Robotics clubs, schools and hobbyists need a ready-built mini sumo robot. It fights on its own: it finds the other robot on a 770 mm ring, gets under it and pushes it out, without crossing the ring's white border itself. The ring is flat, hard, black and indoors. Opponents come in low, so the front must leave them no gap to enter.

Owners carry the robot from bout to bout and change worn parts and the battery with hand tools. It must take the event's start module, which plugs in from above on three 0.64 mm square pins at 2.54 mm pitch. Clubs already own chargers for 7.4 V packs.

It is a middle-priced product: buyers pay for winning bouts, but compare prices. The maker is a small robotics firm with a general workshop and assembly benches. Local subcontractors cover metalwork, castings, plastics, rubber, finishing and circuit boards, and the usual catalogues supply the rest.

| Target or limit | Value |
|---|---|
| Yearly volume | 300 |
| Footprint at the start, everything included (class rule) | 100 x 100 mm, height free |
| Mass (class rule) | 500 g at most |
| Opponent detection, ahead and to both sides | 400 mm |
| Free speed | at least 0.5 m/s |
| Push before the wheels slip | at least 2.5 N |
| Running time at 6 W average | 0.4 h |
| Opponent's push against the front edge | 10 N |
| Opponent's knock on an upper front corner, square to the surface | 50 N |

# The design

## What wins a bout

Push comes from grip, and grip from weight on the tyres. The robot should therefore use most of the 500 g and carry it low. With tyre friction near 1, a robot of about 450 g could push with 4.4 N at most, if the tyres carried all its weight; I size the drive for 5 N. The structure must also take 10 N on the front edge and 50 N on an upper front corner.

## Two tyres and an edge on the floor

Two driven wheels steer by their speed difference, and the front slides on a blade's edge. A front castor would carry the nose and leave the blade hovering, which is the gap that an opponent looks for. With two tyres and one edge, the robot settles onto the blade, which touches along its whole width if it lies parallel to the axle.

The edge lies 78.3 mm ahead of the axle and 9.6 mm below it. On 26.5 mm tyres the chassis therefore leans forward by 2.7°. The 23° ramp meets the floor at 25.7°, and the body's nose clears it by 0.5 mm.

## Two motors in 100 mm

I choose bought 6 V, 400 rpm, 48:1 gearmotors. Each is 39 mm long without its shaft, so two end to end take 78 mm. Wheels outside them could be only 11 mm wide. Instead, each hub is a cup that reaches inward over the gearbox. That allows a 20.4 mm tread whose middle, 36 mm from the centreline, lies over the gearbox, so floor loads fall within the length of its bushes. The shaft tips end 98.8 mm apart.

| Per wheel | Value |
|---|---|
| Needed at 5 N total push: 5 N x 13.25 mm / 2 | 0.033 N m |
| Motor, lasting | 0.118 N m |
| Motor, stalled | 0.38 N m |

Free speed at 6 V is 400/60 x π x 26.5 mm = 0.55 m/s.

## Holding motors that have no free face

The hub's web runs 0.6 mm from the gearbox face, so no bulkhead fits there for face screws. The cans lie in a 15.2 mm wide seat in the tail, under one saddle with eight M3 screws. A hard saddle would either rattle or strain, because a print varies by about 0.3 mm. So the saddle is screwed down solid, and a 3 mm chloroprene pad on each can is squeezed by 0.7 mm. The squeeze stays between 0.4 and 1.0 mm, and the force is about 50 N, an estimate to be tested.

At 5 N of push, the can's 9 mm wide flat asks for 0.033 N m / 4.5 mm = 7 N. A stall asks for 84 N. The can then turns until its flat meets the saddle's roof, nominally 0.2 mm away. A print at its tight limit would touch the can there, and is eased before fitting.

A rib behind each can and a hook over its front shoulders hold it endways. The saddle is sintered PA12: hooks, ribs and pad pockets in one piece need no mould at 300 a year.

## A body that is also the ballast

The body is mild steel, milled from bar, and weighs an estimated 307 g. The same shape in aluminium would weigh 307 x 2.70/7.85 = 106 g, and the robot would lose over 40% of its weight. A folded sheet box with ballast would need separate seats for motors, sensors and board. A casting would still need the motor seat, ramp and ten threads machined.

Milling sets the shape. Pocket corners have a 3.2 mm radius for a 6 mm cutter. Wells go down to a 1.2 mm floor; they bring the mass under the limit and store the cables' slack.

## The edge and the shield

The blade is 0.5 mm spring steel, ground from above to an edge 0.25 mm thick. Double-sided tape holds it for quick changing, and its back bears on a 0.3 mm ledge that takes the push. The tape must be well under 0.3 mm thick, or the blade rides over the ledge.

Ground to a point, the edge could cut the hands that carry the robot or change the blade, and in schools these are children's. Its corners are therefore rounded to a radius of 0.125 mm. Whether that is blunt enough for children's hands is to be tested before any robot is sold; whether the blunter edge lets a low wedge in is to be tested too.

Off the ring the edge also wears a cover: a 98 mm wide flap of 1 mm rubber, folded over it, with magnetic tape inside both leaves that holds to the steel blade and body. It comes in the box and is taken off for a bout, so the model doesn't have it. Its hold is to be tested.

The shield is 0.7 mm spring steel, bonded to a 50° slope. The knock lands 5.5 mm above the slope's crest: 50 N x 5.5 mm = 275 N mm. Some 6.5 mm of width carries it, less a 2.2 mm hole, which gives about 780 MPa. Hardened strip, which yields at about 1,200 MPa, stands that once; mild steel would stay bent. The sum leaves out the peak at the hole's rim and repeated knocks, so the hole must move down the slope before release. The foot stands against a groove wall, 0.85 mm below the ramp's lip, so that a wedge sliding up the ramp passes over it.

## Seeing the opponent and the border

Five bought infrared sensors, rated for 400 mm, look ahead, 35° to each side and straight sideways. The front lenses sit about 17 mm above the floor. With level seats, the 2.7° lean would send the middle beam into the floor at 17.3/tan 2.7° = 370 mm, short of the target. The three front seats therefore rise by 3.5°.

Two reflective sensors look down 65.3 mm ahead of the axle, near the corners. At 0.68 m/s (7.4 V) and 3 N of braking, a 453 g robot stops in about 35 mm. Its wheels stay short of the border, but the blade, 13 mm ahead of the sensors, ends 48 mm past the border's inner edge.

## Wheels

The hubs are turned aluminium. A set screw bears on the shaft's flat, and its key passes through a hole in the tread. The silicone tread is cured onto the hub. A stretched sleeve would hold an estimated 0.06 to 0.09 N m, less than the motor's lasting torque. The price is that tyre and hub are changed together.

## Power, board and leads

A two-cell 7.4 V, 0.45 Ah pack holds 3.3 Wh. It lies in a pocket under the board, with foam tape round its foot and a foam pad on top. Putting it above the board would raise 26 g for easier access.

The board screws to the body at its front ears, and its rear edge rests on two posts of the saddle. Without them, a push on the power plug would bend the board about screws 23 mm away. Its H-bridges are rated 6 A, but the battery plug only 3 A. Two stalled motors would draw 2 x 3.2 x 7.4/6 = 7.9 A, so a limiter chops both bridges at 3 A of supply current. At 5 N of push each motor needs only about 0.4 A.

Three closed pin sockets take the start module. Motor and sensor leads end in plugs under the board, with enough slack to lift it 40 mm.

## Assembly and service

1. Stick the pads and motors into the upturned saddle, set it on the tail and tighten its screws.
2. Fit thrust washers, wheels and set screws.
3. Glue in the line and opponent sensors, then lay in the battery.
4. Plug in the motors, screw down the board and push in the sensor plugs from the front.
5. Slide the shield down its slope into the groove, tape on the blade, connect the battery and fold the cover over the edge.

A wheel needs one set screw and a blade needs new tape. For the battery, pull its plug, undo two board screws, stand the board on its front edge and lift the pack by its tab.

## Check against the brief

- **Footprint:** met, 94.7 x 98.8 mm. Only 0.6 mm is left at each shaft tip, and the print and the hook's play can take 0.4 mm of it, so the motors' 8 mm shafts are measured on delivery; ones over 8.2 mm could break the rule. The tips also take the first touch in a side collision. Shafts ground 3 mm shorter would end inside the hubs and cure both, but aren't in the model yet. The start module's overhang is to be checked.
- **Mass:** not yet shown. The budget is 453 g; a piece-by-piece estimate is 468 g, without the start module. Each robot is weighed with one; if it tops 500 g, the wells must grow.
- **Detection at 400 mm:** to be tested. The diagonal beams pass close to the shield's window edges. Nothing looks backward, for opponents or border.
- **Free speed:** met, 0.55 m/s at 6 V; the electronics stop at 6.5 V.
- **Push:** to be tested. The blade carries part of the weight; with an estimated 65% on the tyres and friction 1, the grip is 0.65 x 4.4 N = 2.9 N. The blade's drag, at an estimated friction of 0.2, leaves 2.6 N, close to the limit; if the test falls short, the tread needs a grippier silicone.
- **Running time:** to be tested. The full 3.3 Wh would give 0.55 h at 6 W, but the 6.5 V cut-off leaves some of it unused.
- **10 N on the edge:** the strip holds by calculation, with 45 MPa at the nose, far below its yield of about 1,200 MPa, if 5 mm of one corner takes it all. The push also tries to lift the blade's back over the ledge; the tape's hold is to be tested.
- **50 N knock:** the strip holds once by calculation, without the hole's peak; repeated knocks and the bond are to be tested.
- **No gap in front:** to be tested on a flat plate, robot by robot.
- **Border:** missed from full speed: at 7.4 V the blade ends 48 mm past the inner edge, and on a full pack further. The robot can't tell that the border is near, so the controller's software, which isn't in the model yet, must hold it to 0.25 m/s until it touches an opponent, and back it up only over ground just covered. With 3 N of braking it then stops in 5 mm, and the blade ends 18 mm past the inner edge, or 20 mm if a corner leads, of a border that is usually 25 mm wide; this is to be tested, with the sensors' delay. If the opponent slips aside during a full-speed push, the robot can still cross the border. That stays open: the software must brake as soon as the front sensors lose the opponent, which is to be tested.
- **Start module and charger:** pin size, pitch and pack voltage met; the module's hold in a bout is to be tested.
- **Hand-tool service:** met for wheels, blade and battery, though the battery change is slow. Motors come out with the saddle, once wheels, board and eight screws are off. The shield and the sensors are glued in and aren't made for a quick change; clubs must be asked whether these need screws instead.
- **Volume and price:** the processes suit 300 a year; not costed. Milling the body is the likely main cost, and must be quoted before a middle price is shown.

design.py (build123d, millimetres) builds the pieces and their assembly, and ends with product, the parts list, where each made piece names the folder of its shop programs. Its other words: bodies: what moves as one, the first standing still; joins: how the copies of a body hold; joints: a tree, each at 0 in the pose drawn; rolls: how it runs on the floor; cables: drawn only; order: each copy with the way it comes from, and how far; show: about six seconds of the product at work; along: threaded on before the wire is fixed; in_place: wound, tied or threaded where it sits; yearly: how many are made in a year; spec: the ratings, loads, sizes and flows of such a product; drives: what moves each axis. Part 1 of 2:

FILE: design.py
"""XMotion robot, 500 g class: a milled steel wedge on two driven wheels.

Chassis frame: x forward from the axle, y to the left, z up from the body's flat underside.
The chassis leans forward about the axle until the blade's edge lies on the floor.
"""
from math import asin, atan2, cos, degrees, hypot, radians, sin, tan

from build123d import *


# Gearmotor, 6 V, 400 rpm, 48:1
CAN_D, CAN_FLATS, CAN_L = 15, 12, 25.5
GEARBOX_W, GEARBOX_L = 13, 10
SHAFT_D, SHAFT_PLAY, SHAFT_L, SHAFT_FLAT, FLAT_L = 3, 0.03, 8, 1, 6.8
TAB_L, TAB_X = 3.5, 5.3
GEARBOX_Y = 41.4  # both wheels sit alike, with their shaft tips 0.6 inside the class limit of 100 mm
CAN_Y = GEARBOX_Y - GEARBOX_L - CAN_L
AXLE_Z = 9.2

# Wheel: the tyre is cast onto the primed, knurled hub, and the two are changed as one
TYRE_D, TYRE_EDGE = 26.5, 0.8
HUB_L, HUB_D, FLANGE_D, FLANGE_T, HUB_CHAMFER = 22, 21.4, 23, 0.8, 0.2
CUP_D, WEB_T, BORE_CHAMFER = 19, 5, 0.3  # the cup reaches over the gearbox
HUB_HOLES, HUB_HOLE_D, HUB_HOLE_R = 6, 2.7, 6.5
# The M2.5 set screw and its key pass through a hole in the tread
SET_D, SET_L, SET_PITCH, SET_Z, SET_RELIEF_D, SET_RELIEF_L = 2.5, 6, 0.45, 19, 2.6, 3
WASHER_D, WASHER_BORE, WASHER_T = 7, 3.2, 0.5  # the hub is pushed home onto a nylon thrust washer
TYRE_W = HUB_L - 2 * FLANGE_T
HUB_Y = 25
WHEEL_TURN = 205

# Opponent sensor, JS40F
SENSOR_W, SENSOR_DEEP, SENSOR_H = 17.5, 12.5, 11.5
LENS_D, LENS_PITCH, LENS_Z = 4.2, 8, 6
SENSOR_PLAY, SENSOR_EDGE = 0.2, 0.4
BEAD_D, BEAD_H, BEADS = 4.8, 0.9, [(34.6, -45.6), (16.8, 45.6)]  # hot glue on the side sensors

# Body: side profile
BODY_W, BODY_H, REAR_X = 98, 23.5, 14.2
REAR_CHAMFER = 1.2
CREST_X, SLOPE = 47, 50
GROOVE_X, GROOVE_Z = 59.6, 4
RAMP, RAMP_FOOT_X, NOSE_X = 23, 77.3, 76.3
LEDGE_H = 0.3  # the blade's back lies against it
# Body: tail with the motor seat
TAIL_W, TAIL_H, TAIL_X = 48.6, 10, -13.4
SKID_X, SKID_H = -16.4, 1.5
SEAT_W, SEAT_Z = CAN_D + 0.2, AXLE_Z - CAN_FLATS / 2
# Body: levels and pockets
CORNER_R = 3.2  # pocket corners, for a 6 mm end mill
SHELF_Z, DECK_Z = 12, 9.5
FLOOR_Z = 1.2
NOTCH_X, LUG_W = 16.1, 4.5
NOTCH_END_X = NOTCH_X + SENSOR_W + 2 * SENSOR_PLAY
BAY_Y, BAY_END_X, DIAGONAL = 31.5, 57.5, 35
RIB_X, RIB_T, RIB_Y, RIB_Z = 41, 3.5, SENSOR_W / 2 + SENSOR_PLAY, DECK_Z + SENSOR_H
MIDDLE_X, DIAGONAL_OUT = 48.8, 5.9  # where the three front sensors' faces stand
SENSOR_RISE, MIDDLE_SEAT_L, DIAGONAL_SEAT_L = 3.5, 10.5, 24  # their seats rise by more than the chassis leans
WALL_T, SENSOR_OVERHANG = 1.2, 3.5
SIDE_WELL_X, SIDE_WELL_L, SIDE_WELL_Y = 17.5, 15.8, 46.5
LINE_X, LINE_Y, LINE_SLOT_L, LINE_SLOT_W = 65.3, 40.8, 7, 9.6
LINE_EYE_D, LINE_Z, WIRE_WAY_W = 6, 1.7, 6.6

# Screws: M3 x 10 with a flat wafer head
SCREW_D, SCREW_L, SCREW_PITCH, HEAD_D, HEAD_H = 3, 10, 0.5, 6, 1.2
TAP_DRILL_D, TAP_SPARE, DRILL_SPARE, DRILL_POINT = 2.5, 1, 1.5, 140
CLAMP_X, CLAMP_PITCH = 10.2, 13.5
CLAMP_SCREWS = [(x, k * CLAMP_PITCH) for x in (-CLAMP_X, CLAMP_X) for k in (-1.5, -0.5, 0.5, 1.5)]

# Motor bracket
BRACKET_TOP_Z, BRACKET_TOP_W, BRACKET_W = 19, 13, 18.4
EAR_D, EAR_Z, CLEAR_D = 6.4, 15, 3.4
CAN_PLAY, STOP_PLAY, STOP_T, STOP_Z, ROOF_Z = 0.2, 0.4, 1.2, 14, 16.8
LEAD_WINDOW_X, LEAD_WINDOW_W = 2.5, 6.8
HOOD_D, HOOD_Z, HOOD_PLAY, HOOK_T, HOOK_PLAY = 17.8, 6.7, 0.2, 1.5, 0.1  # inside the hubs
POST_X, POST_T, POST_W, POST_TOP_W, POST_NECK_Z = 9, 4.8, 6.4, 2.4, 21.5  # under the controller's rear edge
# Rubber pads, 40 Shore A, on the cans: each presses with about 50 N
GRIP_W, GRIP_L, GRIP_T, GRIP_SQUEEZE, GRIP_ROOM, GRIP_Y = 7, 9, 3, 0.7, 1, 17
CAN_TOP = AXLE_Z + CAN_FLATS / 2

# Blade, held on the ramp by double-sided tape so that it can be changed; its holes stay empty
BLADE_W, BLADE_T, BLADE_OVERHANG, BEVEL = 14, 0.5, 1.1, 25
EDGE_R = 0.125  # the edge is left twice as thick as this, and rounded for the hands that touch it
BLADE_HOLE_D, BLADE_HOLE_PITCH, BLADE_HOLE_Y, BLADE_NOTCH_D = 4, 49.5, 7.5, 5

# Shield. Its foot stands against the groove's wall, under the ramp's lip, so that no wedge gets beneath it.
# It is bonded bare steel on bare steel with tough polyurethane; the glue line isn't drawn
SHIELD_W, SHIELD_H, SHIELD_T, SHIELD_DROP = 97.6, 28.5, 0.7, 24
HORN_H, HORN_W, SHIELD_CORNER = 2.2, 8.5, 0.4
WINDOW_Y, WINDOW_H, WINDOW_W = 10, 7.5, 17.5
OUTER_WINDOW_X, OUTER_WINDOW_W, WINDOW_LEAN = 28.3, 18.4, 3
SHIELD_HOLE_D, SHIELD_HOLES = 2.2, [(15.4, 20.5), (45.7, 23.2)]

# Controller board
BOARD_X, BOARD_W, BOARD_L, BOARD_T, BOARD_R = 24.5, 30, 78.6, 1.6, 2
BOARD_HOLE_D, BOARD_HOLE_X, BOARD_HOLE_Y = 3.2, 12, 36.5
END_RECESS, END_RECESS_W, EDGE_RECESS, FRONT_RECESS_L, REAR_RECESS_L = 2, 10.5, 1.5, 31, 40
SPACER_D, SPACER_H = 5, 2
BOARD_Z = BODY_H + SPACER_H
BOARD_TOP = BOARD_Z + BOARD_T
BOARD_SCREWS = [(BOARD_X + BOARD_HOLE_X, side * BOARD_HOLE_Y) for side in (-1, 1)]
PIN, PIN_PITCH, PIN_HOLE_D = 0.64, 2.54, 1
POWER_X, POWER_Y, HEADER_H, HEADER_PIN_H = 13.5, 6, 1.5, 6
START_X, START_Y = 18.2, 28.3
JACK_D, JACK_BORE, JACK_L = 1.5, 1, 3.6  # closed pin sockets in the start module's three holes
BRIDGE_X, BRIDGE_Y = 26.2, 22.6
BRIDGE_L, BRIDGE_W, BRIDGE_H, BRIDGE_SPAN, BRIDGE_TAB, LEG_PITCH = 7.5, 6.4, 2.5, 10.3, 0.7, 1  # PG-DSO-12
MODE_X, MODE_Y, MODE_W, MODE_L, MODE_H = 15.3, -28.3, 6.2, 9, 2.6
SWITCH_X, SWITCH_Y, SWITCH_W, SWITCH_L, SWITCH_H = 15.4, -1.8, 3, 7.4, 1.8
SWITCH_PITCH, SWITCH_LEG_L, SWITCH_LEG_W, SWITCH_TAB_PITCH = 2.25, 1.2, 0.4, 6.2
COIL_X, COIL_Y, COIL_W, COIL_H = 16.8, -12.3, 10.2, 4
MOTOR_PIN_X, MOTOR_PIN_Y = 25.3, 33
SPARE_PITCH, SPARE_Y = 3.8, 31.2  # empty holes for screw terminals
# JST XH sockets B2B-XH-A for the motors, under the board's ends
XH2_W, XH2_T, XH2_H, XH2_WALL, XH2_FLOOR, XH2_OFFSET, XH2_MATED = 7.4, 5.75, 7, 0.8, 2, 0.5, 9.8
# JST SH sockets for the sensors, under the board's front edge
SOCKET_X, SOCKET_PITCH, SOCKET_W, SOCKET_L, SOCKET_H = 36.5, 7, 5, 4.25, 2.9
PLUG_W, PLUG_H, PLUG_IN, PLUG_OUT, PLUG_GRIP, WIRE_PITCH = 4, 1.9, 3, 1.6, 0.04, 1
SOCKETS = [k * SOCKET_PITCH for k in range(-3, 4)]

# Battery, 2S 450 mAh, with the foam tape round its foot, its pull tab and the pad on top
CELL_T, CELL_L, CELL_H, CELL_X = 12, 56, 20, 22.7
TAPE_T, TAPE_H, CELL_PLAY, CELL_LEAD_IN = 1, 11, 1.3, 0.5
CELL_Z, CELL_REAR = FLOOR_Z + TAPE_T, CELL_X - CELL_T / 2
PULL_W, PULL_T, PULL_H, PULL_Y = 10, 0.2, 9, -11.5
PAD_W, PAD_L, PAD_T, PAD_X = 6, 12, 5, 24.5
# Its plugs: JST RCY and JST XH
RCY_W, RCY_T, RCY_H = 5.6, 3, 11.5
XH_W, XH_T, XH_L, XH_PITCH = 9.8, 4.1, 7.5, 2.5

# Line sensor
LINE_BOARD_T, LINE_PLAY = 1, 0.2

UP = (Align.CENTER, Align.CENTER, Align.MIN)
DOWN = (Align.CENTER, Align.CENTER, Align.MAX)


def way(angle):
    """Unit vector in a plane, at an angle from its first axis."""
    return Vector(cos(radians(angle)), sin(radians(angle)))


def slope_z(x):
    return BODY_H - (x - CREST_X) * tan(radians(SLOPE))


def ramp_z(x):
    return (RAMP_FOOT_X - x) * tan(radians(RAMP))


def incline(x, z, angle, down):
    """A plane on a slope through (x, z), its origin so far down it; its y runs uphill."""
    a = way(angle)
    return Plane((x + down * a.X, 0, z - down * a.Y), x_dir=(0, 1, 0), z_dir=(a.Y, 0, a.X))


BLADE_SEAT = incline(RAMP_FOOT_X, 0, RAMP, BLADE_OVERHANG)
SHIELD_SEAT = incline(CREST_X, BODY_H, SLOPE, SHIELD_DROP)
GROOVE_END = SHIELD_SEAT.from_local_coords((0, 0, SHIELD_T)).X
EDGE = BLADE_SEAT.from_local_coords((0, EDGE_R, EDGE_R)) - Vector(0, 0, AXLE_Z)  # the centre of its rounding
LEAN = degrees(asin((TYRE_D / 2 - EDGE_R) / hypot(EDGE.X, EDGE.Z)) - atan2(-EDGE.Z, EDGE.X))
CHASSIS = Location((0, 0, TYRE_D / 2), (0, LEAN, 0)) * Location((0, 0, -AXLE_Z))

# The left diagonal sensor lies against a wall that starts at the side notch.
AIM, INWARD = way(DIAGONAL), way(DIAGONAL - 90)
WALL_START = Vector(NOTCH_END_X, BAY_Y)
DIAGONAL_FACE = WALL_START + AIM * DIAGONAL_OUT + INWARD * (SENSOR_W / 2 + SENSOR_PLAY)
# Seats of the front sensors, from right to left: the foot of the sensor's face, and the seat's length behind it
FRONT_SEATS = [(Location((x, y, DECK_Z), (0, 0, aim)) * Rot(Y=-SENSOR_RISE), length) for x, y, aim, length in (
    (DIAGONAL_FACE.X, -DIAGONAL_FACE.Y, -DIAGONAL, DIAGONAL_SEAT_L), (MIDDLE_X, 0, 0, MIDDLE_SEAT_L),
    (DIAGONAL_FACE.X, DIAGONAL_FACE.Y, DIAGONAL, DIAGONAL_SEAT_L))]


def meets_x(point, direction, x):
    return tuple(point + direction * ((x - point.X) / direction.X))[:2]


def mirrored(half):
    """A closed outline from its left half."""
    return [(x, -y) for x, y in reversed(half)] + half


def rounded(points, radius, corners=None):
    """A polygon with all its corners, or the listed ones, rounded."""
    with BuildSketch() as outline:
        Polygon(*points, align=None)
        fillet([outline.vertices().sort_by_distance((*p, 0))[0] for p in corners or points], radius)
    return outline.sketch


def plan_outline(inside_r=CORNER_R):
    """The body from above."""
    half = [(SKID_X, TAIL_W / 2), (REAR_X, TAIL_W / 2), (REAR_X, BODY_W / 2 - REAR_CHAMFER),
            (REAR_X + REAR_CHAMFER, BODY_W / 2), (NOSE_X, BODY_W / 2)]
    with BuildSketch() as plan:
        add(rounded(mirrored(half), CORNER_R, mirrored(half[:1])))
        fillet([plan.vertices().sort_by_distance((*p, 0))[0] for p in mirrored(half[1:2])], inside_r)
    return plan.sketch


def shelf_outline():
    """Seats of the side sensors, open to the rear between two lugs."""
    lug_y, out_y = BODY_W / 2 - LUG_W, BODY_W / 2 + SENSOR_DEEP
    with BuildSketch() as shelf:
        Polygon(*mirrored([(0, lug_y), (NOTCH_X, lug_y), (NOTCH_X, out_y), (NOTCH_END_X, out_y)]), align=None)
    return shelf.sketch


def bay_outline(ribs):
    """The bay of the three front sensors, above its two ribs or between them."""
    corner = meets_x(WALL_START, AIM, BAY_END_X)
    half = [meets_x(WALL_START, AIM, NOTCH_X + CORNER_R), corner]
    rib = [(BAY_END_X, RIB_Y + RIB_T), (RIB_X, RIB_Y + RIB_T), (RIB_X, RIB_Y), (BAY_END_X, RIB_Y)] if ribs else []
    return rounded(mirrored(half + rib), CORNER_R, mirrored([corner] + rib[::3]))


def well_outlines():
    """Pockets down to the floor, by name; those named left have a twin on the right.
    They hold the leads' slack and keep the robot under its class's 500 g; the sensors sit on the webs between them"""
    cell_end, cell_y = CELL_REAR + CELL_T + CELL_PLAY, CELL_L / 2 + CELL_PLAY
    seat_rear, seat_front = MIDDLE_X - SENSOR_DEEP + SENSOR_OVERHANG, MIDDLE_X - SENSOR_OVERHANG
    wall_rear = WALL_START + AIM * (DIAGONAL_OUT - SENSOR_DEEP + SENSOR_OVERHANG)
    wall_front = WALL_START + AIM * (DIAGONAL_OUT - SENSOR_OVERHANG)
    side_end = SIDE_WELL_X + SIDE_WELL_L
    wells = {
        "battery pocket": mirrored([(CELL_REAR - CELL_PLAY, cell_y), (cell_end, cell_y)]),
        "cable well": mirrored([meets_x(wall_rear, INWARD, cell_end + WALL_T), meets_x(wall_rear, INWARD, seat_rear)]),
        "middle well": mirrored([(seat_front, RIB_Y), (BAY_END_X, RIB_Y)]),
        "left side well": [(SIDE_WELL_X, cell_y + WALL_T), (side_end, cell_y + WALL_T), (side_end, SIDE_WELL_Y), (SIDE_WELL_X, SIDE_WELL_Y)],
        "left front well": [(seat_front, RIB_Y + RIB_T), (BAY_END_X, RIB_Y + RIB_T), meets_x(WALL_START, AIM, BAY_END_X),
                            (wall_front.X, wall_front.Y), meets_x(wall_front, INWARD, seat_front)],
    }
    return {name: rounded(points, CORNER_R) for name, points in wells.items()}


def line_recess_outline():
    """The left line sensor's recess, with the way for its wires under the shield."""
    with BuildSketch() as recess:
        with Locations((LINE_X, LINE_Y)):
            RectangleRounded(LINE_SLOT_L, LINE_SLOT_W, CORNER_R)
        SlotCenterPoint(((LINE_X + BAY_END_X - WIRE_WAY_W / 2) / 2, LINE_Y), (LINE_X, LINE_Y), WIRE_WAY_W)
    return recess.sketch


def spare_slot_outline():
    """The open slot for a third line sensor."""
    with BuildSketch() as slot:
        with Locations((LINE_X, 0)):
            RectangleRounded(LINE_SLOT_L, LINE_SLOT_W, CORNER_R)
    return slot.sketch


# Tapped holes of the body: (x, y, height of the face, depth of the thread)
TAPPED = [(x, y, TAIL_H, SCREW_L - (EAR_Z - TAIL_H) + TAP_SPARE) for x, y in CLAMP_SCREWS]
TAPPED += [(x, y, BODY_H, round(SCREW_L - BOARD_T - SPACER_H + TAP_SPARE, 1)) for x, y in BOARD_SCREWS]


def make_body():
    ledge_foot, ledge_top = (BLADE_SEAT.from_local_coords((0, BLADE_W, h)) for h in (0, LEDGE_H))
    lip_z = ramp_z(GROOVE_END) + LEDGE_H / cos(radians(RAMP))
    plan, wells, recess = plan_outline(), well_outlines(), line_recess_outline()
    levels = [(shelf_outline(), SHELF_Z), (bay_outline(False), RIB_Z), (bay_outline(True), DECK_Z), (spare_slot_outline(), 0)]
    levels += [(recess, LINE_Z), (recess.mirror(Plane.XZ), LINE_Z)]
    levels += [(well, FLOOR_Z) for well in wells.values()]
    levels += [(well.mirror(Plane.XZ), FLOOR_Z) for name, well in wells.items() if name.startswith("left")]
    with BuildPart() as body:
        with BuildSketch(Plane.XZ):
            Polygon((SKID_X, 0), (NOSE_X, 0), (NOSE_X, ramp_z(NOSE_X)), (ledge_foot.X, ledge_foot.Z), (ledge_top.X, ledge_top.Z),
                    (GROOVE_END, lip_z), (GROOVE_END, GROOVE_Z),
                    (GROOVE_X, GROOVE_Z), (GROOVE_X, slope_z(GROOVE_X)), (CREST_X, BODY_H), (REAR_X, BODY_H), (REAR_X, TAIL_H),
                    (SEAT_W / 2, TAIL_H), (SEAT_W / 2, SEAT_Z), (-SEAT_W / 2, SEAT_Z), (-SEAT_W / 2, TAIL_H), (TAIL_X, TAIL_H),
                    (TAIL_X, SKID_H), (SKID_X, SKID_H), align=None)
        extrude(amount=BODY_W / 2, both=True)
        extrude(plan, amount=BODY_H, dir=(0, 0, 1), mode=Mode.INTERSECT)
        for outline, z in levels:
            extrude(Pos(Z=z) * outline, amount=BODY_H, dir=(0, 0, 1), mode=Mode.SUBTRACT)
        for seat, length in FRONT_SEATS:
            with Locations(seat):
                Box(length, SENSOR_W + 2 * SENSOR_PLAY, 2, align=(Align.MAX, Align.CENTER, Align.MIN), mode=Mode.SUBTRACT)
        extrude(Pos(Z=SHELF_Z - CELL_LEAD_IN) * wells["battery pocket"], amount=CELL_LEAD_IN, dir=(0, 0, 1), taper=-45, mode=Mode.SUBTRACT)
        with Locations((LINE_X, LINE_Y), (LINE_X, -LINE_Y)):
            Hole(LINE_EYE_D / 2)
        point = TAP_DRILL_D / 2 / tan(radians(DRILL_POINT / 2))
        for x, y, z, depth in TAPPED:
            with Locations((x, y, z)):
                Cylinder(SCREW_D / 2, depth, align=DOWN, mode=Mode.SUBTRACT)
                Cylinder(TAP_DRILL_D / 2, depth + DRILL_SPARE, align=DOWN, mode=Mode.SUBTRACT)
            with Locations((x, y, z - depth - DRILL_SPARE)):
                Cone(0, TAP_DRILL_D / 2, point, align=DOWN, mode=Mode.SUBTRACT)
    return body.part


def blade_outline():
    with BuildSketch() as outline:
        Rectangle(BODY_W, BLADE_W, align=(Align.CENTER, Align.MIN))
        with Locations((0, BLADE_HOLE_Y)):
            with GridLocations(BLADE_HOLE_PITCH, 0, 2, 1):
                Circle(BLADE_HOLE_D / 2, mode=Mode.SUBTRACT)
            with GridLocations(2 * BLADE_HOLE_PITCH, 0, 2, 1):
                Circle(BLADE_NOTCH_D / 2, mode=Mode.SUBTRACT)
    return outline.sketch


def make_blade():
    outline = blade_outline()
    with BuildPart() as blade:
        extrude(outline, amount=BLADE_T)
        with BuildSketch(Plane.YZ):
            Polygon((0, 2 * EDGE_R), ((BLADE_T - 2 * EDGE_R) / tan(radians(BEVEL)), BLADE_T), (0, BLADE_T), align=None)
        extrude(amount=BODY_W / 2, both=True, mode=Mode.SUBTRACT)
        fillet(blade.edges().filter_by(Axis.X).group_by(Axis.Y)[0], EDGE_R)
    return blade.part


def shield_outline():
    half, top, sill = SHIELD_W / 2, WINDOW_Y + WINDOW_H, WINDOW_Y
    with BuildSketch() as outline:
        Polygon((-half, 0), (half, 0), (half, SHIELD_H + HORN_H), (half - HORN_W, SHIELD_H), (HORN_W - half, SHIELD_H),
                (-half, SHIELD_H + HORN_H), align=None)
        fillet([v for v in outline.vertices() if abs(v.X) > half - HORN_W / 2], SHIELD_CORNER)
        with Locations((0, sill)):
            Rectangle(WINDOW_W, WINDOW_H, align=(Align.CENTER, Align.MIN), mode=Mode.SUBTRACT)
        for side in (-1, 1):
            inner, outer = side * OUTER_WINDOW_X, side * (OUTER_WINDOW_X + OUTER_WINDOW_W)
            corners = [(inner, sill), (outer, sill), (outer - side * WINDOW_LEAN, top), (inner - side * WINDOW_LEAN, top)]
            Polygon(*corners[::side], align=None, mode=Mode.SUBTRACT)
            with Locations([(side * x, y) for x, y in SHIELD_HOLES]):
                Circle(SHIELD_HOLE_D / 2, mode=Mode.SUBTRACT)
    return outline.sketch


def make_shield():
    outline = shield_outline()
    with BuildPart() as shield:
        extrude(outline, amount=SHIELD_T)
    return shield.part


def make_motor_bracket():
    """A saddle that is screwed down solid at 0.1 N m, and squeezes a rubber pad onto each can.
    Each can lies between a rib behind it and a hood that hooks over its front shoulders; the hoods straddle the tail and centre the saddle."""
    can_end, room_end = CAN_Y + CAN_L + HOOK_PLAY, CAN_Y - STOP_PLAY
    post_y, post_top = CLAMP_PITCH - POST_W / 2, CLAMP_PITCH - POST_W / 2 + POST_TOP_W
    with BuildPart() as bracket:
        with BuildSketch(Plane.XZ):
            Polygon((-BRACKET_W / 2, TAIL_H), (BRACKET_W / 2, TAIL_H), (BRACKET_W / 2, EAR_Z), (BRACKET_TOP_W / 2, BRACKET_TOP_Z),
                    (-BRACKET_TOP_W / 2, BRACKET_TOP_Z), (-BRACKET_W / 2, EAR_Z), align=None)
        extrude(amount=TAIL_W / 2, both=True)
        with BuildSketch(Plane.XY.offset(TAIL_H)):
            with Locations(CLAMP_SCREWS):
                Circle(EAR_D / 2)
        extrude(amount=EAR_Z - TAIL_H)
        # Hoods
        with BuildSketch(Plane.XZ):
            with Locations((0, AXLE_Z)):
                Circle(HOOD_D / 2)
            with Locations((0, HOOD_Z)):
                Rectangle(BRACKET_W, HOOD_D, align=(Align.CENTER, Align.MIN), mode=Mode.INTERSECT)
        extrude(amount=can_end + HOOK_T, both=True)
        Box(BRACKET_W, TAIL_W + 2 * HOOD_PLAY, TAIL_H, align=UP, mode=Mode.SUBTRACT)
        # Posts that take a finger's push on the controller's plug, switches and trimmers
        with BuildSketch(Plane.YZ.offset(POST_X)):
            Polygon((post_y, TAIL_H), (post_y + POST_W, TAIL_H), (post_y + POST_W, EAR_Z), (post_top, POST_NECK_Z), (post_top, BOARD_Z),
                    (post_y, BOARD_Z), align=None)
            mirror(about=Plane.YZ)
        extrude(amount=POST_T)
        with Locations([(x, y, EAR_Z) for x, y in CLAMP_SCREWS]):
            Cylinder((HEAD_D + 0.6) / 2, BRACKET_TOP_Z - EAR_Z, align=UP, mode=Mode.SUBTRACT)
            Hole(CLEAR_D / 2)
        # Room for the cans, for their solder tabs between the ribs, and for the gearboxes between the hooks
        for y0, y1, roof in ((-can_end, -room_end, CAN_TOP + CAN_PLAY), (room_end, can_end, CAN_TOP + CAN_PLAY),
                             (-room_end, room_end, STOP_Z), (STOP_T - room_end, room_end - STOP_T, ROOF_Z)):
            with BuildSketch(Plane.XZ.offset(-y1)):
                with Locations((0, AXLE_Z)):
                    Circle(CAN_D / 2 + CAN_PLAY)
                Rectangle(CAN_D + 2 * CAN_PLAY, AXLE_Z, align=(Align.CENTER, Align.MIN))
                Rectangle(BRACKET_W, roof, align=(Align.CENTER, Align.MIN), mode=Mode.INTERSECT)
            extrude(amount=y1 - y0, mode=Mode.SUBTRACT)
        with GridLocations(0, 2 * (can_end + HOOK_T / 2), 1, 2):
            Box(GEARBOX_W + 2 * CAN_PLAY, HOOK_T + 2 * STOP_PLAY, CAN_TOP + CAN_PLAY, align=UP, mode=Mode.SUBTRACT)
        with GridLocations(0, 2 * GRIP_Y, 1, 2):
            Box(GRIP_W + 2 * GRIP_ROOM, GRIP_L + 2 * GRIP_ROOM, CAN_TOP + GRIP_T - GRIP_SQUEEZE, align=UP, mode=Mode.SUBTRACT)
        with BuildSketch(Plane.XY.offset(TAIL_H)):
            with Locations((LEAD_WINDOW_X, 0)):
                RectangleRounded(BRACKET_W, LEAD_WINDOW_W, 1.5, align=(Align.MIN, Align.CENTER))
        extrude(amount=BRACKET_TOP_Z, mode=Mode.SUBTRACT)
    return bracket.part


def grip_outline():
    with BuildSketch() as outline:
        RectangleRounded(GRIP_W, GRIP_L, 1)
    return outline.sketch


def make_motor_pad():
    """Rubber with adhesive on both faces: it also keeps the motor in the bracket until that is screwed down"""
    outline = grip_outline()
    with BuildPart() as pad:
        extrude(outline, amount=GRIP_T)
    return pad.part


def make_hub():
    cup, seat, flange, c = HUB_L - WEB_T, HUB_D / 2, FLANGE_D / 2, HUB_CHAMFER
    with BuildPart() as hub:
        with BuildSketch(Plane.XZ):
            Polygon((CUP_D / 2 + BORE_CHAMFER, 0), (flange - c, 0), (flange, c), (flange, FLANGE_T), (seat, FLANGE_T),
                    (seat, HUB_L - FLANGE_T), (flange, HUB_L - FLANGE_T), (flange, HUB_L - c), (flange - c, HUB_L),
                    (SHAFT_D / 2 + c, HUB_L), (SHAFT_D / 2, HUB_L - c), (SHAFT_D / 2, cup + BORE_CHAMFER), (SHAFT_D / 2 + BORE_CHAMFER, cup),
                    (CUP_D / 2, cup), (CUP_D / 2, BORE_CHAMFER), align=None)
        revolve(axis=Axis.Z)
        with Locations((0, 0, HUB_L)):
            with PolarLocations(HUB_HOLE_R, HUB_HOLES, 180 / HUB_HOLES):
                Hole(HUB_HOLE_D / 2, WEB_T)
        with Locations(Location((seat, 0, SET_Z), (0, 90, 0))):
            Cylinder(SET_D / 2, seat, align=DOWN, mode=Mode.SUBTRACT)
            Cylinder(SET_RELIEF_D / 2, SET_RELIEF_L, align=DOWN, mode=Mode.SUBTRACT)
    return hub.part


def make_tyre():
    with BuildPart() as tyre:
        with BuildSketch():
            Circle(TYRE_D / 2)
            Circle(HUB_D / 2, mode=Mode.SUBTRACT)
        extrude(amount=TYRE_W)
        fillet(tyre.edges().filter_by(GeomType.CIRCLE).sort_by(SortBy.RADIUS)[-2:], TYRE_EDGE)
        with Locations(Location((0, 0, SET_Z - FLANGE_T), (0, 90, 0))):
            Cylinder(SET_RELIEF_D / 2, TYRE_D, align=UP, mode=Mode.SUBTRACT)
    return tyre.part


def board_outline():
    """Four corner ears, with a recess in each edge between them."""
    x, y, e, f = BOARD_W / 2, BOARD_L / 2, END_RECESS, EDGE_RECESS
    end, front, rear = END_RECESS_W / 2, FRONT_RECESS_L / 2, REAR_RECESS_L / 2
    half = [(f - x, rear), (-x, rear + f), (-x, y), (-end - e, y), (-end, y - e), (end, y - e), (end + e, y), (x, y), (x, front + f), (x - f, front)]
    return rounded(mirrored(half), BOARD_R)


def make_controller():
    outline = board_outline()
    with BuildPart() as board:
        extrude(outline, amount=BOARD_T, dir=(0, 0, 1))
        with GridLocations(2 * BOARD_HOLE_X, 2 * BOARD_HOLE_Y, 2, 2):
            Hole(BOARD_HOLE_D / 2)
        for x, y, pins, hole in ((POWER_X, POWER_Y, 2, PIN_HOLE_D), (START_X, START_Y, 3, JACK_D)):
            with Locations((x - BOARD_X, y)):
                with GridLocations(0, PIN_PITCH, 1, pins):
                    Hole(hole / 2)
        with Locations((MOTOR_PIN_X - BOARD_X, 0)):
            for pitch, y in ((XH_PITCH, MOTOR_PIN_Y), (SPARE_PITCH, SPARE_Y)):
                with GridLocations(pitch, 2 * y, 2, 2):
                    Hole(PIN_HOLE_D / 2)
    return board.part


def pad_outline():
    with BuildSketch() as outline:
        RectangleRounded(PAD_W, PAD_L, 1)
    return outline.sketch


def make_battery_pad():
    """Foam that the board squeezes onto the battery"""
    outline = pad_outline()
    with BuildPart() as pad:
        extrude(outline, amount=PAD_T)
    return pad.part


# Bought units. The gearmotor's three parts share one origin: the middle of the gearbox's face.

def make_motor():
    with BuildPart() as motor:
        with BuildSketch(Plane.XY.offset(-GEARBOX_L)):
            Circle(CAN_D / 2)
            Rectangle(CAN_D + 1, CAN_FLATS, mode=Mode.INTERSECT)
        extrude(amount=-CAN_L)
        with Locations((0, 0, -GEARBOX_L - CAN_L)):
            Cylinder(4.4, 0.5, align=DOWN)
            Cylinder(2.2, 2.4, align=DOWN)
            with GridLocations(2 * TAB_X, 0, 2, 1):
                Box(0.4, 2.4, TAB_L, align=DOWN)
    return motor.part


def make_gearbox():
    with BuildPart() as gearbox:
        with BuildSketch():
            RectangleRounded(GEARBOX_W, CAN_FLATS, 1)
        extrude(amount=-GEARBOX_L)
        Hole(SHAFT_D / 2 + 0.01, GEARBOX_L - 1)  # plain bushes
        with Locations((0, 0, -1.5)):
            Cylinder(3.6, 1.6, align=DOWN, mode=Mode.SUBTRACT)
        with GridLocations(0, 9, 1, 2):
            Hole(0.8, 1.2)
        with Locations((4.4, 4), (-4.4, -4)):
            Hole(1.2, 0.8)
    return gearbox.part


def make_output_shaft():
    with BuildPart() as shaft:
        with Locations((0, 0, SHAFT_L)):
            Cylinder((SHAFT_D - SHAFT_PLAY) / 2, SHAFT_L + GEARBOX_L - 1.5, align=DOWN)
        chamfer(shaft.edges().sort_by(Axis.Z)[-1], 0.3)
        with Locations((0, 0, -1.55)):
            Cylinder(3.4, 1.5, align=DOWN)  # the last gear, between the bushes
        with Locations((SHAFT_FLAT, 0, SHAFT_L)):
            Box(SHAFT_D, SHAFT_D, FLAT_L, align=(Align.MIN, Align.CENTER, Align.MAX), mode=Mode.SUBTRACT)
    return shaft.part


def make_opponent_sensor():
    """It looks along +x from its origin, the foot of its face."""
    with BuildPart() as sensor:
        Box(SENSOR_DEEP, SENSOR_W, SENSOR_H, align=(Align.MAX, Align.CENTER, Align.MIN))
        fillet(sensor.edges().filter_by(Axis.Z), 0.6)
        chamfer(sensor.edges().filter_by(Plane.XY), SENSOR_EDGE)
        with BuildSketch(Plane.YZ):
            with Locations((-LENS_PITCH / 2, LENS_Z), (LENS_PITCH / 2, LENS_Z)):
                Circle(LENS_D / 2)
        extrude(amount=-2.5, mode=Mode.SUBTRACT)
        with Locations((-2.5, LENS_PITCH / 2, LENS_Z)):
            Sphere(1.5)  # the emitter
    return sensor.part


def make_line_sensor():
    with BuildPart() as sensor:
        with BuildSketch():
            RectangleRounded(LINE_SLOT_L - 2 * LINE_PLAY, LINE_SLOT_W - 2 * LINE_PLAY, CORNER_R - LINE_PLAY)
        extrude(amount=LINE_BOARD_T)
        Box(2.9, 3.6, LINE_Z, align=DOWN)  # QRE1113, flush with the underside
        with Locations((1.2, -2.2, LINE_BOARD_T), (1.2, 2.2, LINE_BOARD_T)):
            Box(1.6, 0.8, 0.45, align=UP)
    return sensor.part


def make_glue_bead():
    with BuildPart() as bead:
        with BuildSketch(Plane.XZ):
            with BuildLine():
                TangentArc((0, BEAD_H), (BEAD_D / 2, 0), tangent=(1, 0))
                Polyline((BEAD_D / 2, 0), (0, 0), (0, BEAD_H))
            make_face()
        revolve(axis=Axis.Z)
    return bead.part


def make_start_socket():
    """It lies flush in its hole, takes a 0.64 pin from above, and is closed toward the battery."""
    with BuildPart() as socket:
        Cylinder((JACK_D - 0.05) / 2, JACK_L, align=DOWN)
        fillet(socket.edges().sort_by(Axis.Z)[0], 0.5)
        Hole(JACK_BORE / 2, JACK_L - 0.5)
    return socket.part


def make_battery():
    with BuildPart() as battery:
        Box(CELL_T, CELL_L, CELL_H, align=UP)
        fillet(battery.edges().filter_by(Axis.Z), CORNER_R)
        fillet(battery.edges().filter_by(Plane.XY), 1)
    return battery.part


def make_battery_tape():
    """Wrapped round the battery's foot and folded under it, so that the pouch meets no steel"""
    with BuildPart() as tape:
        with BuildSketch(Plane.XY.offset(-TAPE_T)):
            RectangleRounded(CELL_T + 2 * TAPE_T, CELL_L + 2 * TAPE_T, CORNER_R + TAPE_T)
        extrude(amount=TAPE_H)
        with BuildSketch():
            RectangleRounded(CELL_T, CELL_L, CORNER_R)
        extrude(amount=TAPE_H, mode=Mode.SUBTRACT)
    return tape.part


def make_battery_tab():
    """Stuck down the battery's front and folded over its top; the battery is lifted out by its free end"""
    with BuildPart() as tab:
        with BuildSketch(Plane.XZ):
            Polygon((0, -PULL_H), (PULL_T, -PULL_H), (PULL_T, PULL_T), (1 - CELL_T, PULL_T), (1 - CELL_T, 0), (0, 0), align=None)
        extrude(amount=PULL_W / 2, both=True)
    return tab.part


def make_power_header():
    with BuildPart() as header:
        Box(2.5, 2 * PIN_PITCH, HEADER_H, align=UP)
        with Locations((0, 0, -BOARD_T - 1)):
            with GridLocations(0, PIN_PITCH, 1, 2):
                Box(PIN, PIN, 1 + BOARD_T + HEADER_H + HEADER_PIN_H, align=UP)
    return header.part


def make_regulator_coil():
    with BuildPart() as coil:
        Box(COIL_W, COIL_W, COIL_H, align=UP)
        chamfer(coil.edges().filter_by(Axis.Z), 1.4)
        with BuildSketch(Plane.XY.offset(COIL_H)):
            Circle(4)
            Circle(3.65, mode=Mode.SUBTRACT)
            with GridLocations(0, COIL_W - 1, 1, 2):
                Rectangle(3, 1.4)
        extrude(amount=-0.5, mode=Mode.SUBTRACT)
    return coil.part


def make_motor_driver():
    """Its heat slug shows as a tab at each end."""
    with BuildPart() as driver:
        Box(BRIDGE_L, BRIDGE_W, BRIDGE_H, align=UP)
        chamfer(driver.edges().group_by(Axis.Z)[-1], 0.25)
        Box(1.6, BRIDGE_W + 2 * BRIDGE_TAB, 0.9, align=UP)
        with BuildSketch(Plane.XZ.offset(-2.5 * LEG_PITCH)) as leg:
            root, tip = BRIDGE_L / 2, BRIDGE_SPAN / 2
            Polygon((root, 1.3), (root + 0.3, 1.3), (tip - 0.9, 0), (tip, 0), (tip, 0.25), (tip - 0.7, 0.25), (root + 0.5, 1.55), (root, 1.55), align=None)
            mirror(about=Plane.YZ)
        for k in range(6):
            extrude(Pos(Y=-k * LEG_PITCH) * leg.sketch, amount=0.2, both=True)
    return driver.part


def make_mode_switch():
    """Three sliders that choose the tactic."""
    with BuildPart() as switch:
        Box(MODE_W, MODE_L, MODE_H, align=UP)
        chamfer(switch.edges().group_by(Axis.Z)[-1].sort_by(Axis.Y)[0], 0.6)
        with GridLocations(0, PIN_PITCH, 1, 3):
            Box(MODE_W + 2.4, 0.7, 0.3, align=UP)
            with Locations((0, 0, MODE_H)):
                Box(3.2, 1.4, 0.8, align=DOWN, mode=Mode.SUBTRACT)
            with Locations((0.8, 0, MODE_H - 0.8)):
                Box(1.1, 1, 1.2, align=UP)
    return switch.part


def make_power_switch():
    with BuildPart() as switch:
        Box(SWITCH_W, SWITCH_L, SWITCH_H, align=UP)
        with Locations((0, 0, SWITCH_H)):
            Box(1.8, 4.2, 0.3, align=DOWN, mode=Mode.SUBTRACT)
        with Locations((0, -1, SWITCH_H - 0.3)):
            Box(1.5, 1.6, 2, align=UP)
        with Locations((SWITCH_W / 2, 0)):
            with GridLocations(0, SWITCH_PITCH, 1, 3):
                Box(SWITCH_LEG_L, SWITCH_LEG_W, 0.2, align=UP)
        with Locations((-SWITCH_W / 2, 0)):
            with GridLocations(0, SWITCH_TAB_PITCH, 1, 2):
                Box(SWITCH_LEG_L, 2 * SWITCH_LEG_W, 0.2, align=UP)  # the shell's solder tabs
    return switch.part


def make_power_plug():
    with BuildPart() as plug:
        Box(RCY_T, RCY_W, RCY_H, align=UP)
        chamfer(plug.edges().filter_by(Axis.Z).group_by(Axis.X)[-1], 0.6)  # its key
        with Locations((0, 0, RCY_H)):
            Box(RCY_T + 0.8, RCY_W + 1, 3.5, align=DOWN)
        with Locations((RCY_T / 2, 0, 0)):
            Box(0.8, 0.8, RCY_H - 3.5, align=UP, mode=Mode.SUBTRACT)
        with GridLocations(0, PIN_PITCH, 1, 2):
            Box(PIN - PLUG_GRIP, PIN - PLUG_GRIP, HEADER_PIN_H + 0.5, align=UP, mode=Mode.SUBTRACT)
    return plug.part


def make_balance_plug():
    """The wires enter at z = 0."""
    with BuildPart() as plug:
        Box(XH_W - 1, XH_T, XH_L, align=UP)
        Box(XH_W, XH_T + 0.8, 1, align=UP)
        with Locations((0, XH_T / 2, 1)):
            with GridLocations(2 * XH_PITCH + 2, 0, 2, 1):
                Box(0.7, 1.2, XH_L - 2, align=UP)
        with Locations((0, XH_T / 2, XH_L - 1)):
            with GridLocations(XH_PITCH, 0, 3, 1):
                Box(1.1, 1.6, 2.2, align=DOWN, mode=Mode.SUBTRACT)
        with Locations((0, 0, XH_L)):
            with GridLocations(XH_PITCH, 0, 3, 1):
                Box(1, 1, 4, align=DOWN, mode=Mode.SUBTRACT)
    return plug.part


def make_sensor_socket():
    """It hangs under the board, its mouth toward +x."""
    with BuildPart() as socket:
        Box(SOCKET_L, SOCKET_W, SOCKET_H, align=(Align.MAX, Align.CENTER, Align.MAX))
        with Locations((0, 0, -SOCKET_H / 2)):
            Box(PLUG_IN, PLUG_W, PLUG_H, align=(Align.MAX, Align.CENTER, Align.CENTER), mode=Mode.SUBTRACT)
        with Locations((-SOCKET_L, 0, 0)):
            with GridLocations(0, WIRE_PITCH, 1, 3):
                Box(0.8, 0.3, 0.3, align=(Align.MAX, Align.CENTER, Align.MAX))
    return socket.part


def make_sensor_plug():
    with BuildPart() as plug:
        Box(PLUG_IN, PLUG_W + PLUG_GRIP, PLUG_H + PLUG_GRIP, align=(Align.MAX, Align.CENTER, Align.CENTER))
        Box(PLUG_OUT, SOCKET_W, PLUG_H + 0.4, align=(Align.MIN, Align.CENTER, Align.CENTER))
    return plug.part


def make_motor_socket():
    """It hangs under the board by its two pins; the slots in its wall key the plug."""
    with BuildPart() as socket:
        with Locations((0, -XH2_OFFSET, 0)):
            Box(XH2_W, XH2_T, XH2_H, align=DOWN)
        with Locations((0, -XH2_OFFSET, -XH2_FLOOR)):
            Box(XH2_W - 2 * XH2_WALL, XH2_T - 2 * XH2_WALL, XH2_H, align=DOWN, mode=Mode.SUBTRACT)
            with Locations((0, XH2_T / 2 - XH2_WALL, -1)):
                with GridLocations(XH_PITCH + 2, 0, 2, 1):
                    Box(1.1, 2 * XH2_WALL, XH2_H, align=DOWN, mode=Mode.SUBTRACT)
        with Locations((0, 0, BOARD_T + 1.8)):
            with GridLocations(XH_PITCH, 0, 2, 1):
                Box(PIN, PIN, BOARD_T + 1.8 + XH2_H - 1, align=DOWN)
    return socket.part


def make_motor_plug():
    with BuildPart() as plug:
        with Locations((0, -XH2_OFFSET, -XH2_FLOOR)):
            Box(XH2_W - 2 * XH2_WALL + PLUG_GRIP, XH2_T - 2 * XH2_WALL + PLUG_GRIP, XH2_MATED - XH2_FLOOR, align=DOWN)
            with Locations((0, XH2_T / 2 - XH2_WALL, -2)):
                with GridLocations(XH_PITCH + 2, 0, 2, 1):
                    Box(0.7, 1.2, XH2_MATED - XH2_FLOOR - 2, align=DOWN)
        with Locations((0, -XH2_OFFSET, -XH2_MATED)):
            Box(XH2_W, XH2_T - XH2_WALL, 1, align=UP)
        with GridLocations(XH_PITCH, 0, 2, 1):
            Box(1, 1, XH2_H, align=DOWN, mode=Mode.SUBTRACT)
    return plug.part


def make_screw():
    with BuildPart() as screw:
        Cylinder(HEAD_D / 2, HEAD_H, align=UP)
        fillet(screw.edges().sort_by(Axis.Z)[-1], 0.3)
        Cylinder(SCREW_D / 2, SCREW_L, align=DOWN)
        chamfer(screw.edges().sort_by(Axis.Z)[0], 0.35)
        for plane in (Plane.XZ, Plane.YZ):
            with BuildSketch(plane):
                Polygon((-0.5, -0.4), (0.5, -0.4), (1.7, HEAD_H), (-1.7, HEAD_H), align=None)
            extrude(amount=0.4, both=True, mode=Mode.SUBTRACT)
    return screw.part


def make_set_screw():
    with BuildPart() as screw:
        Cylinder(SET_D / 2, SET_L, align=DOWN)
        chamfer(screw.edges().sort_by(Axis.Z)[0], 0.3)
        with BuildSketch():
            RegularPolygon(0.65, 6, major_radius=False)
        extrude(amount=-1.56, mode=Mode.SUBTRACT)
    return screw.part


def make_washer():
    with BuildPart() as washer:
        Cylinder(WASHER_D / 2, WASHER_T, align=UP)
        Hole(WASHER_BORE / 2)
    return washer.part


def make_spacer():
    with BuildPart() as spacer:
        Cylinder(SPACER_D / 2, SPACER_H, align=UP)
        Hole(BOARD_HOLE_D / 2)
    return spacer.part


# Places. A side is -1 on the right and 1 on the left.
SIDES = (-1, 1)
PLUG_Z = BOARD_Z - SOCKET_H / 2
POWER_PLUG_Z = BOARD_TOP + HEADER_H
BALANCE = Plane((-5, -0.6, 42), x_dir=(-1, 0, 0), z_dir=(0, 7, 2))  # it hangs free on its wires


def on_chassis(x, y, z, turn=0):
    return CHASSIS * Location((x, y, z), (0, 0, turn))


def on_axle(side, y, turn=0):
    """Its z points outward along the axle."""
    return CHASSIS * Location((0, side * y, AXLE_Z), (-90 * side, 0, 0)) * Rot(Z=-side * turn)


SENSOR_PLACES = [
    on_chassis((NOTCH_X + NOTCH_END_X) / 2, -BODY_W / 2, SHELF_Z, -90),
    *[CHASSIS * seat for seat, length in FRONT_SEATS],
    on_chassis((NOTCH_X + NOTCH_END_X) / 2, BODY_W / 2, SHELF_Z, 90),
]
MOTOR_SOCKET_PLACES = [on_chassis(MOTOR_PIN_X, side * MOTOR_PIN_Y, BOARD_Z, 90 - 90 * side) for side in SIDES]


def leaning(direction):
    """A direction of the chassis, in the product's frame."""
    return list(Vector(direction).normalized().rotate(Axis.Y, LEAN))


def wire(d, colour, stations):
    """A wire on the chassis through (point, direction) stations."""
    return {"d": d, "finish": f"{colour} plastic",
            "through": [["chassis", list((CHASSIS * Location(point)).position), leaning(direction)] for point, direction in stations]}


BROWN, BLUE, BLACK, RED, WHITE = "#b9785f", "#2f55b5", "#1c1c1e", "#d0302a", "#e4e2e8"
SENSOR_PINS = {"+5V": BROWN, "GND": BLUE, "signal": BLACK}


def sensor_lead(side, stations):
    """Three wires side by side through (x, y, z, heading, climb) stations of the left side.
    In every plug they lie from right to left as SENSOR_PINS has them."""
    wires = []
    for k, colour in zip((-side, 0, side), SENSOR_PINS.values()):
        route = []
        for x, y, z, heading, climb in stations:
            at, ahead, rise = Vector(x, y) + way(heading + 90) * k * WIRE_PITCH, way(heading), way(climb)
            route.append(((at.X, side * at.Y, z), (ahead.X * rise.X, side * ahead.Y * rise.X, rise.Y)))
        wires.append(wire(0.8, colour, route))
    return wires


def service_loop(back, aim, over):
    """Down behind a sensor, round a loop of 30 mm of slack in the well under it, and up into its back.
    With over, the lead has come backward across the sensor's top."""
    loop = [(-1.2, OVER_Z, 180) if over else (-7.6, OVER_Z, 0), (-4.4, OVER_Z - 3.2, -90), (-4.4, 5, -90), (-1.4, 2, 0), (1.6, 5, 90),
            (-0.9, 7.95, 170), (-3.4, 10.9, 90), (-3.4, 12.5, 90), (-0.4, 15.5, 0), (0, 15.5, 0)]  # ahead of the back, height, climb
    return [(*tuple(back + way(aim) * ahead)[:2], z, *((aim + 180, 180 - climb) if over else (aim, climb))) for ahead, z, climb in loop]


# Every lead is long enough to lift the controller 40 mm, with its plugs in reach, or to stand it on its front edge, clear of the battery.
OVER_Z, LEAD_X, LINE_PAD_Z = RIB_Z + 0.75, SOCKET_X + PLUG_OUT, LINE_Z + LINE_BOARD_T + 0.55
MIDDLE_LEAD = [(LEAD_X, 0, PLUG_Z, 0, 0), (41, 0, 23.7, 0, -12), (44.7, 3.6, 22.3, 90, -10), (41, 7.2, OVER_Z, 181, 0),
               *service_loop(Vector(MIDDLE_X - SENSOR_DEEP, 7), 0, True)]
DIAGONAL_LEAD = [(LEAD_X, SOCKET_PITCH, PLUG_Z, 0, 0), (45, 14, 22.3, 90, -8), (39, 18.8, OVER_Z, 205, 0),
                 *service_loop(DIAGONAL_FACE - AIM * SENSOR_DEEP + INWARD * 4.5, DIAGONAL, True)]
SIDE_LEAD = [(LEAD_X, 2 * SOCKET_PITCH, PLUG_Z, 0, 0), (44.6, 20, 23, 90, -12), (39.4, 25, OVER_Z, 180, 0), (34.9, 25, OVER_Z, 180, 0),
             *service_loop(Vector(31, BODY_W / 2 - SENSOR_DEEP), 90, False)]
# It crosses over the diagonal sensor's beams, drops along the bay's wall and lies in a loop of slack under them.
LINE_DROP = WALL_START + AIM * 9 + INWARD * 0.9
LINE_CREST, LINE_FOOT = LINE_DROP + INWARD * 3, LINE_DROP + INWARD * 3.4
LINE_LEAD = [(LEAD_X, 3 * SOCKET_PITCH, PLUG_Z, 0, 0), (42.8, 23.4, 24.1, 52, 0), (44.6, 28.6, 23.6, 88, -14), (LINE_CREST.X, LINE_CREST.Y, 21.6, DIAGONAL + 80, -30),
             (LINE_DROP.X, LINE_DROP.Y, 17.4, DIAGONAL + 90, -90), (LINE_DROP.X, LINE_DROP.Y, 6.8, DIAGONAL + 90, -90),
             (LINE_FOOT.X, LINE_FOOT.Y, LINE_PAD_Z, DIAGONAL + 90, -180), (47.2, 26, LINE_PAD_Z, 100, -180), (51.2, 20, LINE_PAD_Z, 180, -180),
             (55, 24.5, LINE_PAD_Z, 270, -180), (55, 36, LINE_PAD_Z, 270, -180), (60, LINE_Y, LINE_PAD_Z, 180, -180), (64, LINE_Y, LINE_PAD_Z, 180, -180)]


def to_motor_plug(side, k):
    """Along the battery's back, round a loop of slack in the side well, and up into pin k of the motor's plug; pin 0 is the rear one."""
    x, lane, low = MOTOR_PIN_X + (k - 0.5) * XH_PITCH, 15 - 1.5 * k, 5.6 - 2.2 * k
    route = [((LANE_X, 16, lane), (0, 1, 0)), ((LANE_X, 24.5, lane + 0.2), (0, 1, 0.1)), ((18.2, 31.6, lane - 0.2 + 0.2 * k), (3, 4, -2.6)),
             ((19.2, 36 - 1.2 * k, 9.6 - 0.8 * k), (0, 1, -1.1)), ((19, 40.6, low + 0.4), (0, 1, -0.35)), ((23.2, 45, low), (1, 0, 0)),
             ((27.4, 40.6, low), (0, -1, 0)), ((x + 1.7 - 1.2 * k, 35.2 - 0.8 * k, low + 1.8), (-0.5 + 0.4 * k, -1, 0.9)),
             ((x, MOTOR_PIN_Y, 13), (0, 0, 1)), ((x, MOTOR_PIN_Y, BOARD_Z - XH2_MATED), (0, 0, 1))]
    return [((a, side * b, c), (u, side * v, w)) for (a, b, c), (u, v, w) in route]

TAB_Y, TAB_Z, LANE_X = CAN_Y - TAB_L + 0.3, AXLE_Z + 1.2, 15.1
RIGHT_MOTOR_LEADS = [
    wire(1.3, BLACK, [((-TAB_X, -TAB_Y, TAB_Z), (2, 1.5, 3)), ((0.5, -1.2, 14.4), (1, 0, 0.15)), ((10.6, -1.2, 15), (1, 0, 0)),
                      ((LANE_X, -5.7, 15), (0, -1, 0)), *to_motor_plug(-1, 0)]),
    wire(1.3, RED, [((TAB_X, -TAB_Y, TAB_Z), (3, 1.2, 2.4)), ((10.6, -1.5, 13.2), (1, 0, 0.15)), ((LANE_X, -6, 13.5), (0, -1, 0)), *to_motor_plug(-1, 1)])]
# The rest of the left motor's leads stands in a loop.
LEFT_MOTOR_LEADS = [
    wire(1.3, BLACK, [((TAB_X, TAB_Y, TAB_Z), (1, -1, 4)), ((6.8, 2.2, 19), (0, 0, 1)), ((6.6, 0.8, 26.5), (-1, -3, 7)), ((2, -11.4, 44), (-0.4, -1.5, 9)),
                      ((2.5, -6.6, 49.6), (1, 6, 0)), ((4, -1.6, 45.2), (1, 2, -6)), ((8.4, 2.4, 26), (2, 1, -9)), ((11.2, 2.6, 18.6), (4, 1, -6)),
                      ((15.3, 8.4, 15.2), (0, 1, -0.1)), *to_motor_plug(1, 0)]),
    wire(1.3, RED, [((-TAB_X, TAB_Y, TAB_Z), (2, -1.2, 3)), ((1.4, 0.7, 14.6), (5, -1, 2)), ((5.8, -0.4, 21), (1.2, -1, 6)), ((6, -3.5, 30), (-1, -5, 8)),
                    ((1.2, -14.6, 43), (-0.4, -1.5, 8)), ((1, -9.8, 48.6), (1, 6, 0)), ((3.4, -3.2, 42.5), (2, 4, -7)), ((8.4, 0.8, 24.5), (1.5, 0.5, -8)),
                    ((10.8, 1, 16.8), (4, 1, -6)), ((LANE_X, 6.6, 13.5), (0, 1, 0)), *to_motor_plug(1, 1)])]
POWER_TOP = POWER_PLUG_Z + RCY_H
BATTERY_LEADS = [
    wire(1.6, RED, [((CELL_REAR, 22.4, 19.6), (-1, 0, 0)), ((7.4, 24.6, 27), (0, 0.15, 1)), ((7.3, 26.3, 46), (0, 0.5, 9)), ((10.3, 21, 54.8), (2, -4, 0.7)),
                    ((13.3, 9.2, 51.5), (0.5, -5, -5)), ((POWER_X, POWER_Y - PIN_PITCH / 2, POWER_TOP), (0, 0, -1))]),
    wire(1.6, BLACK, [((CELL_REAR, 24.2, 19.8), (-1, 0, 0)), ((6.8, 26.4, 28), (-0.1, 0.1, 1)), ((6, 26.6, 49), (0, 0, 1)), ((8.8, 20.6, 57), (2, -4.5, 0.3)),
                      ((11.2, 13.4, 51.5), (1.5, -4, -6)), ((POWER_X, POWER_Y + PIN_PITCH / 2, POWER_TOP), (0, 0, -1))])]
BALANCE_LEADS = [
    wire(1.4, colour, [((CELL_REAR + 0.3, y, z), (-1, 0, 0)), ((x, y, 26), (-3, 0, 9)), *bow,
                       (tuple(BALANCE.from_local_coords((k * XH_PITCH, 0, 0))), tuple(BALANCE.z_dir))])
    for colour, k, x, y, z, bow in ((BLACK, 1, 8.2, -26.2, 18.5, [((2, -21, 38.4), (-4, 5, 5)), ((-4.5, -10, 41.6), (-4, 8, 0))]),
                                    (WHITE, 0, 7.9, -24.2, 18.5, [((1.5, -19, 37.8), (-4, 5, 5)), ((-3.4, -9, 40.2), (-3, 8, 1))]),
                                    (RED, -1, 6.2, -25.8, 17, [((1, -22, 36), (-3, 4, 5)), ((-2, -10.3, 38.9), (-1, 9, 2))]))]

if __name__ == "__main__":
    motor, gearbox, shaft, hub, tyre = make_motor(), make_gearbox(), make_output_shaft(), make_hub(), make_tyre()
    screw, set_screw, spacer = make_screw(), make_set_screw(), make_spacer()
    sensor, line_sensor, socket, plug = make_opponent_sensor(), make_line_sensor(), make_sensor_socket(), make_sensor_plug()
    driver, grip, washer, bead = make_motor_driver(), make_motor_pad(), make_washer(), make_glue_bead()
    motor_socket, motor_plug, start_socket = make_motor_socket(), make_motor_plug(), make_start_socket()
    set_screw_seat = Location((SHAFT_FLAT + SET_L, 0, SET_Z), (0, 90, 0))
    assembly = Compound(children=[
        CHASSIS * make_body(),  # Body-1
        CHASSIS * BLADE_SEAT.location * make_blade(),  # Blade-1
        CHASSIS * SHIELD_SEAT.location * make_shield(),  # Shield-1
        CHASSIS * make_motor_bracket(),  # Motor bracket-1
        *[on_chassis(x, y, EAR_Z, 20) * screw for x, y in CLAMP_SCREWS],  # Bracket screw
        *[on_chassis(0, side * GRIP_Y, CAN_TOP - GRIP_SQUEEZE / 2) * grip for side in SIDES],  # Motor pad
        *[on_axle(side, GEARBOX_Y) * motor for side in SIDES],  # Motor
        *[on_axle(side, GEARBOX_Y) * gearbox for side in SIDES],  # Gearbox
        *[on_axle(side, GEARBOX_Y, WHEEL_TURN) * shaft for side in SIDES],  # Output shaft
        *[on_axle(side, HUB_Y + HUB_L - WEB_T - WASHER_T) * washer for side in SIDES],  # Thrust washer
        *[on_axle(side, HUB_Y, WHEEL_TURN) * hub for side in SIDES],  # Hub
        *[on_axle(side, HUB_Y, WHEEL_TURN) * set_screw_seat * set_screw for side in SIDES],  # Set screw
        *[on_axle(side, HUB_Y + FLANGE_T, WHEEL_TURN) * tyre for side in SIDES],  # Tyre
        *[place * sensor for place in SENSOR_PLACES],  # Opponent sensor
        *[on_chassis(x, y, BODY_H) * bead for x, y in BEADS],  # Glue bead
        *[on_chassis(LINE_X, side * LINE_Y, LINE_Z) * line_sensor for side in SIDES],  # Line sensor
        on_chassis(CELL_X, 0, CELL_Z) * make_battery(),  # Battery-1
        on_chassis(CELL_X, 0, CELL_Z) * make_battery_tape(),  # Battery tape-1
        on_chassis(CELL_REAR + CELL_T, PULL_Y, CELL_Z + CELL_H) * make_battery_tab(),  # Battery tab-1
        on_chassis(PAD_X, 0, (CELL_Z + CELL_H + BOARD_Z - PAD_T) / 2) * make_battery_pad(),  # Battery pad-1
        *[on_chassis(x, y, BODY_H) * spacer for x, y in BOARD_SCREWS],  # Board spacer
        on_chassis(BOARD_X, 0, BOARD_Z) * make_controller(),  # Controller-1
        *[on_chassis(x, y, BOARD_TOP, 20) * screw for x, y in BOARD_SCREWS],  # Board screw
        *[on_chassis(SOCKET_X, y, BOARD_Z) * socket for y in SOCKETS],  # Sensor socket
        *[on_chassis(SOCKET_X, y, PLUG_Z) * plug for y in SOCKETS],  # Sensor plug
        *[place * motor_socket for place in MOTOR_SOCKET_PLACES],  # Motor socket
        *[place * motor_plug for place in MOTOR_SOCKET_PLACES],  # Motor plug
        *[on_chassis(START_X, START_Y + k * PIN_PITCH, BOARD_TOP) * start_socket for k in (-1, 0, 1)],  # Start socket
        on_chassis(POWER_X, POWER_Y, BOARD_TOP) * make_power_header(),  # Power header-1
        on_chassis(COIL_X, COIL_Y, BOARD_TOP) * make_regulator_coil(),  # Regulator coil-1
        *[on_chassis(BRIDGE_X, side * BRIDGE_Y, BOARD_TOP) * driver for side in SIDES],  # Motor driver
        on_chassis(MODE_X, MODE_Y, BOARD_TOP) * make_mode_switch(),  # Mode switch-1
        on_chassis(SWITCH_X, SWITCH_Y, BOARD_TOP) * make_power_switch(),  # Power switch-1
        on_chassis(POWER_X, POWER_Y, POWER_PLUG_Z) * make_power_plug(),  # Power plug-1
        CHASSIS * BALANCE.location * make_balance_plug(),  # Balance plug-1
    ])

GEARMOTOR = "DC gear motor 6 V 400 rpm, 48:1, 3.2 A stall"
